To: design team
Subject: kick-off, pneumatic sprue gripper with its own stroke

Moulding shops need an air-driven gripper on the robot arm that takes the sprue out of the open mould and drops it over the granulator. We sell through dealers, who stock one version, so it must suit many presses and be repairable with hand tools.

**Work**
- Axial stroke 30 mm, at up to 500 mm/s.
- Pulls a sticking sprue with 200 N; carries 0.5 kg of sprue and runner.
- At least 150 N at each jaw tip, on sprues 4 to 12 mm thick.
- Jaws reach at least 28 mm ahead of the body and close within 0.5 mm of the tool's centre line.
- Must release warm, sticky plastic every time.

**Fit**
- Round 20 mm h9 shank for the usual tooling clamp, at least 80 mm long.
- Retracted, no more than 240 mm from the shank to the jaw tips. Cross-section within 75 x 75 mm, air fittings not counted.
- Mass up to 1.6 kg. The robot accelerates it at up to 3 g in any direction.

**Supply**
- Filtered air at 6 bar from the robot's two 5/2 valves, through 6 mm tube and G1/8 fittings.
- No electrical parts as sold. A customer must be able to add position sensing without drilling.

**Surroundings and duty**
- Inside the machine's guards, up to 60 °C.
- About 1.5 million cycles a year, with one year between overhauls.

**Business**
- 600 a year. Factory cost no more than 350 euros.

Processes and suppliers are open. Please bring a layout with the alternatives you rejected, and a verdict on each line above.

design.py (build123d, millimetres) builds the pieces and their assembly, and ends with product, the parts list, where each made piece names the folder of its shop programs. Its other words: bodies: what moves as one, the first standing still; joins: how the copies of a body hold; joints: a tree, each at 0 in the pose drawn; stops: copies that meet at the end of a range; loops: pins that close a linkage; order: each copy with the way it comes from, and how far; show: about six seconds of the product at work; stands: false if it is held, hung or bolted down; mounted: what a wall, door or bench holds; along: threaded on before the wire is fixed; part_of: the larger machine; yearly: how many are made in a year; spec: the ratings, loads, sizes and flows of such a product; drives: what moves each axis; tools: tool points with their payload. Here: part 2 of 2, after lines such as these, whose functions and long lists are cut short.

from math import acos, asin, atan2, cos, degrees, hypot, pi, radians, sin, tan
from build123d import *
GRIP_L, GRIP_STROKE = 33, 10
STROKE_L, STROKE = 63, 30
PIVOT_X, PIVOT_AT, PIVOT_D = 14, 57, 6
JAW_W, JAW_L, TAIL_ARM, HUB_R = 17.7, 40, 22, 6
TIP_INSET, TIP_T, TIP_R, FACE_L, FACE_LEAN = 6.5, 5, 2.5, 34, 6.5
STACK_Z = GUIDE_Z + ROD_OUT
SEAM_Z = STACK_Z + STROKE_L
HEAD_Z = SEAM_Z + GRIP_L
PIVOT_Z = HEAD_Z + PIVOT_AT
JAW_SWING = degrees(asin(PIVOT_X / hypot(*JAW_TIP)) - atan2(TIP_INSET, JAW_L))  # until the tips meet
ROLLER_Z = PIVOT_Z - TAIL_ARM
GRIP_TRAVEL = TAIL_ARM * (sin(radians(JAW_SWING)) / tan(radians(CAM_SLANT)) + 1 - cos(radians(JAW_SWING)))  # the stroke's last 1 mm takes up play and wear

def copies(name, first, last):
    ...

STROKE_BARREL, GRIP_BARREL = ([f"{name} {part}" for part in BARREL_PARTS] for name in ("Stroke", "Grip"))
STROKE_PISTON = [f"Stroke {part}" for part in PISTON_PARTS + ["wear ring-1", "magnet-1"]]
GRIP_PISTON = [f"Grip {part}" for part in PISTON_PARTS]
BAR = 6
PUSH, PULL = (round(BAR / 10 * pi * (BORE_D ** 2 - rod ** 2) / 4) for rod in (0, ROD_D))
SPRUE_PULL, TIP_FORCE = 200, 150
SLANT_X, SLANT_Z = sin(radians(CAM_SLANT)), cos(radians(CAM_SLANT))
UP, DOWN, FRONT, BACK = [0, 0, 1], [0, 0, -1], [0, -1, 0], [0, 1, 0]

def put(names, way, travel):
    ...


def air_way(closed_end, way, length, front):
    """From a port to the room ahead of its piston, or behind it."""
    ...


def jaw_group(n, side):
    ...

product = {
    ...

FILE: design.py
    "joins": [*[[f"Frame dowel-{n}", "Guide plate-1", "press"] for n in (1, 2)],
              *[[f"{pin}-{n}", "Rear cheek-1", "press"] for pin in ("Pivot pin", "Carrier dowel") for n in (1, 2)],
              *[[bush, f"Jaw-{n}", "press"] for n in (1, 2) for bush in copies("Pivot bush", 2 * n - 1, 2 * n)],
              *[[f"Roller pin-{n}", f"Jaw-{n}", "press"] for n in (1, 2)],
              *[[f"{name} {part}", f"{name} {seat}", "press"] for name in ("Stroke", "Grip")
                for part, seat in (("bush-1", "collar-1"), ("bumper-2", "collar-1"), ("bumper-1", "piston-1"))],  # the bumpers are stretched into their grooves
              *[[pin, seat, "press"] for pin in ("Clevis pin-1", "Guide pin-1") for seat in ("Cam-1", *copies("Guide shoe", 1, 2))]],
    "joints": [
        {"name": "stroke", "type": "slide", "on": "frame", "moves": "slide", "at": [0, 0, STACK_Z], "axis": UP, "range": [0, STROKE]},
        {"name": "grip", "type": "slide", "on": "slide", "moves": "cam", "at": [0, 0, HEAD_Z], "axis": UP, "range": [0, GRIP_TRAVEL]},
        {"name": "right jaw", "type": "hinge", "on": "slide", "moves": "right jaw", "at": [PIVOT_X, 0, PIVOT_Z], "axis": FRONT, "range": [0, JAW_SWING]},
        {"name": "left jaw", "type": "hinge", "on": "slide", "moves": "left jaw", "at": [-PIVOT_X, 0, PIVOT_Z], "axis": BACK, "range": [0, JAW_SWING]},
    ],
    "loops": [{"between": ["cam", body], "type": "slot", "at": [side * PIVOT_X, 0, ROLLER_Z], "axis": BACK, "along": [side * SLANT_X, 0, -SLANT_Z]}
              for body, side in (("right jaw", 1), ("left jaw", -1))],
    "stops": [{"joint": "stroke", "at": 0, "between": ["Stroke bumper-1", "Stroke barrel-1"]},
              {"joint": "stroke", "at": STROKE, "between": ["Stroke piston-1", "Stroke bumper-2"]},
              {"joint": "grip", "at": 0, "between": ["Grip bumper-1", "Grip barrel-1"]},
              {"joint": "grip", "at": GRIP_TRAVEL, "between": ["Jaw-1", "Jaw-2"]}],
    # Supply: air at 6 bar from two 5/2 valves of the robot. From the base, the four G1/8 ports retract, extend, close and open.
    # This plain version has no electric part, and works inside the moulding machine's guards. Only the stroke piston has a magnet for groove switches.
    # With the slide retracted, the cam's steel lobes stand beside the guide plate's upper M5 holes, where a user can mount an inductive switch for the grip.
    "drives": [{"joint": "stroke", "by": ["Stroke piston-1", "Stroke barrel-1"], "rated": PULL, "peak": PUSH, "speed": 500},
               {"joint": "grip", "by": ["Grip barrel-1", "Grip piston-1"], "rated": PULL, "peak": PUSH, "speed": 200}],
    "tools": [{"on": "Jaw-1", "at": [PIVOT_X - TIP_INSET, 0, PIVOT_Z + JAW_L], "payload_kg": 0.5}],
    # The head is stacked on the lying rear cheek, and goes over the cam in one piece, with its jaws held open.
    # The rollers' grooves are packed and the cam's flanks smeared with lithium grease; both are greased again through the head's open sides. Bushes and shoes run dry.
    # The stack screws are tightened once the carrier lies on the barrels, the shank screw to 20 N m.
    "order": [
        {"put": GRIP_BARREL + GRIP_PISTON}, put("Clevis-1", UP, 20),
        {"group": "cam", "steps": [{"put": ["Cam-1"]}, put("Guide pin-1", FRONT, 25)]},
        put("@cam", UP, 20), put("Clevis pin-1", FRONT, 30), put("Guide shoe-1", FRONT, 10), put("Guide shoe-2", BACK, 10),
        jaw_group(1, 1), jaw_group(2, -1),
        {"group": "head", "steps": [{"put": ["Rear cheek-1"]}, put(copies("Pivot pin", 1, 2), FRONT, 15), put("@jaw 1", FRONT, 35), put("@jaw 2", FRONT, 35),
                                    put("Spacer-1", FRONT, 30), put("Front cheek-1", FRONT, 15), put("Nose screw-1", FRONT, 45),
                                    put(copies("Carrier dowel", 1, 2), BACK, 15)]},
        put("@head", UP, 50),
        put(STROKE_BARREL + STROKE_PISTON, DOWN, 20), put(copies("Spring washer", 9, 12), DOWN, 20), put(copies("Stack screw", 1, 4), DOWN, 110),
        {"group": "carrier", "steps": [{"put": ["Rail-1", *copies("Carriage", 1, 2)]}, put("Carrier-1", FRONT, 15), put(copies("Carriage screw", 1, 8), FRONT, 15)]},
        put("@carrier", BACK, 20), put(copies("Spring washer", 5, 8), BACK, 15), put(copies("Carrier screw", 1, 4), BACK, 25),
        {"group": "guide", "steps": [{"put": ["Guide plate-1"]}, put(copies("Frame dowel", 1, 2), DOWN, 15), put(copies("Gusset", 1, 2), FRONT, 15), put(copies("Gusset screw", 1, 2), BACK, 20)]},
        put("@guide", BACK, 30), put(copies("Rail screw", 1, 2), BACK, 20),
        put("Base plate-1", DOWN, 20), put(copies("Foot screw", 1, 4), DOWN, 25), put("Rod screw-1", DOWN, 30),
        {"group": "shank", "steps": [{"put": ["Flange-1"]}, put("Shank-1", DOWN, 15), put("Shank screw-1", UP, 25)]},
        put("@shank", DOWN, 15), put(copies("Spring washer", 1, 4), DOWN, 15), put(copies("Flange screw", 1, 4), DOWN, 25),
    ],
    "show": [{"move": {"stroke": STROKE}, "seconds": 1.2}, {"move": {"grip": GRIP_TRAVEL}, "seconds": 1}, {"move": {"stroke": 0}, "seconds": 1.2},
             {"move": {"grip": 0}, "seconds": 1}, {"move": {"grip": GRIP_TRAVEL}, "seconds": 0.8}, {"move": {"grip": 0}, "seconds": 0.8}],
    "stands": False,
    "mounted": ["Shank-1"],
    "part_of": "injection-moulding robot",
    "spec": {
        "grams": 1400,
        "size": [None, None, PIVOT_Z + JAW_L],
        "mates": [["Stroke barrel-1", "G1/8"], ["Grip barrel-1", "G1/8"]],
        "loads": [{"in": "Stroke barrel-1", "bar": BAR}, {"in": "Grip barrel-1", "bar": BAR},
                  {"on": "Jaw-1", "newtons": SPRUE_PULL, "way": UP, "at": [PIVOT_X - TIP_INSET, 0, PIVOT_Z + JAW_L]}],  # the pull of a sticking sprue
        "work": [{"drive": "stroke", "by": "fluid", "out": "stroke", "travel": STROKE, "newtons": SPRUE_PULL, "rated": PULL},
                 *[{"drive": "grip", "by": "fluid", "out": jaw, "travel": JAW_SWING, "newtons": TIP_FORCE * JAW_L, "rated": PUSH / 2}  # each jaw has half the push
                   for jaw in ("right jaw", "left jaw")]],
        "flows": [air_way(SEAM_Z, way, length, front) for way, length in ((-1, STROKE_L), (1, GRIP_L)) for front in (False, True)],
    },
}
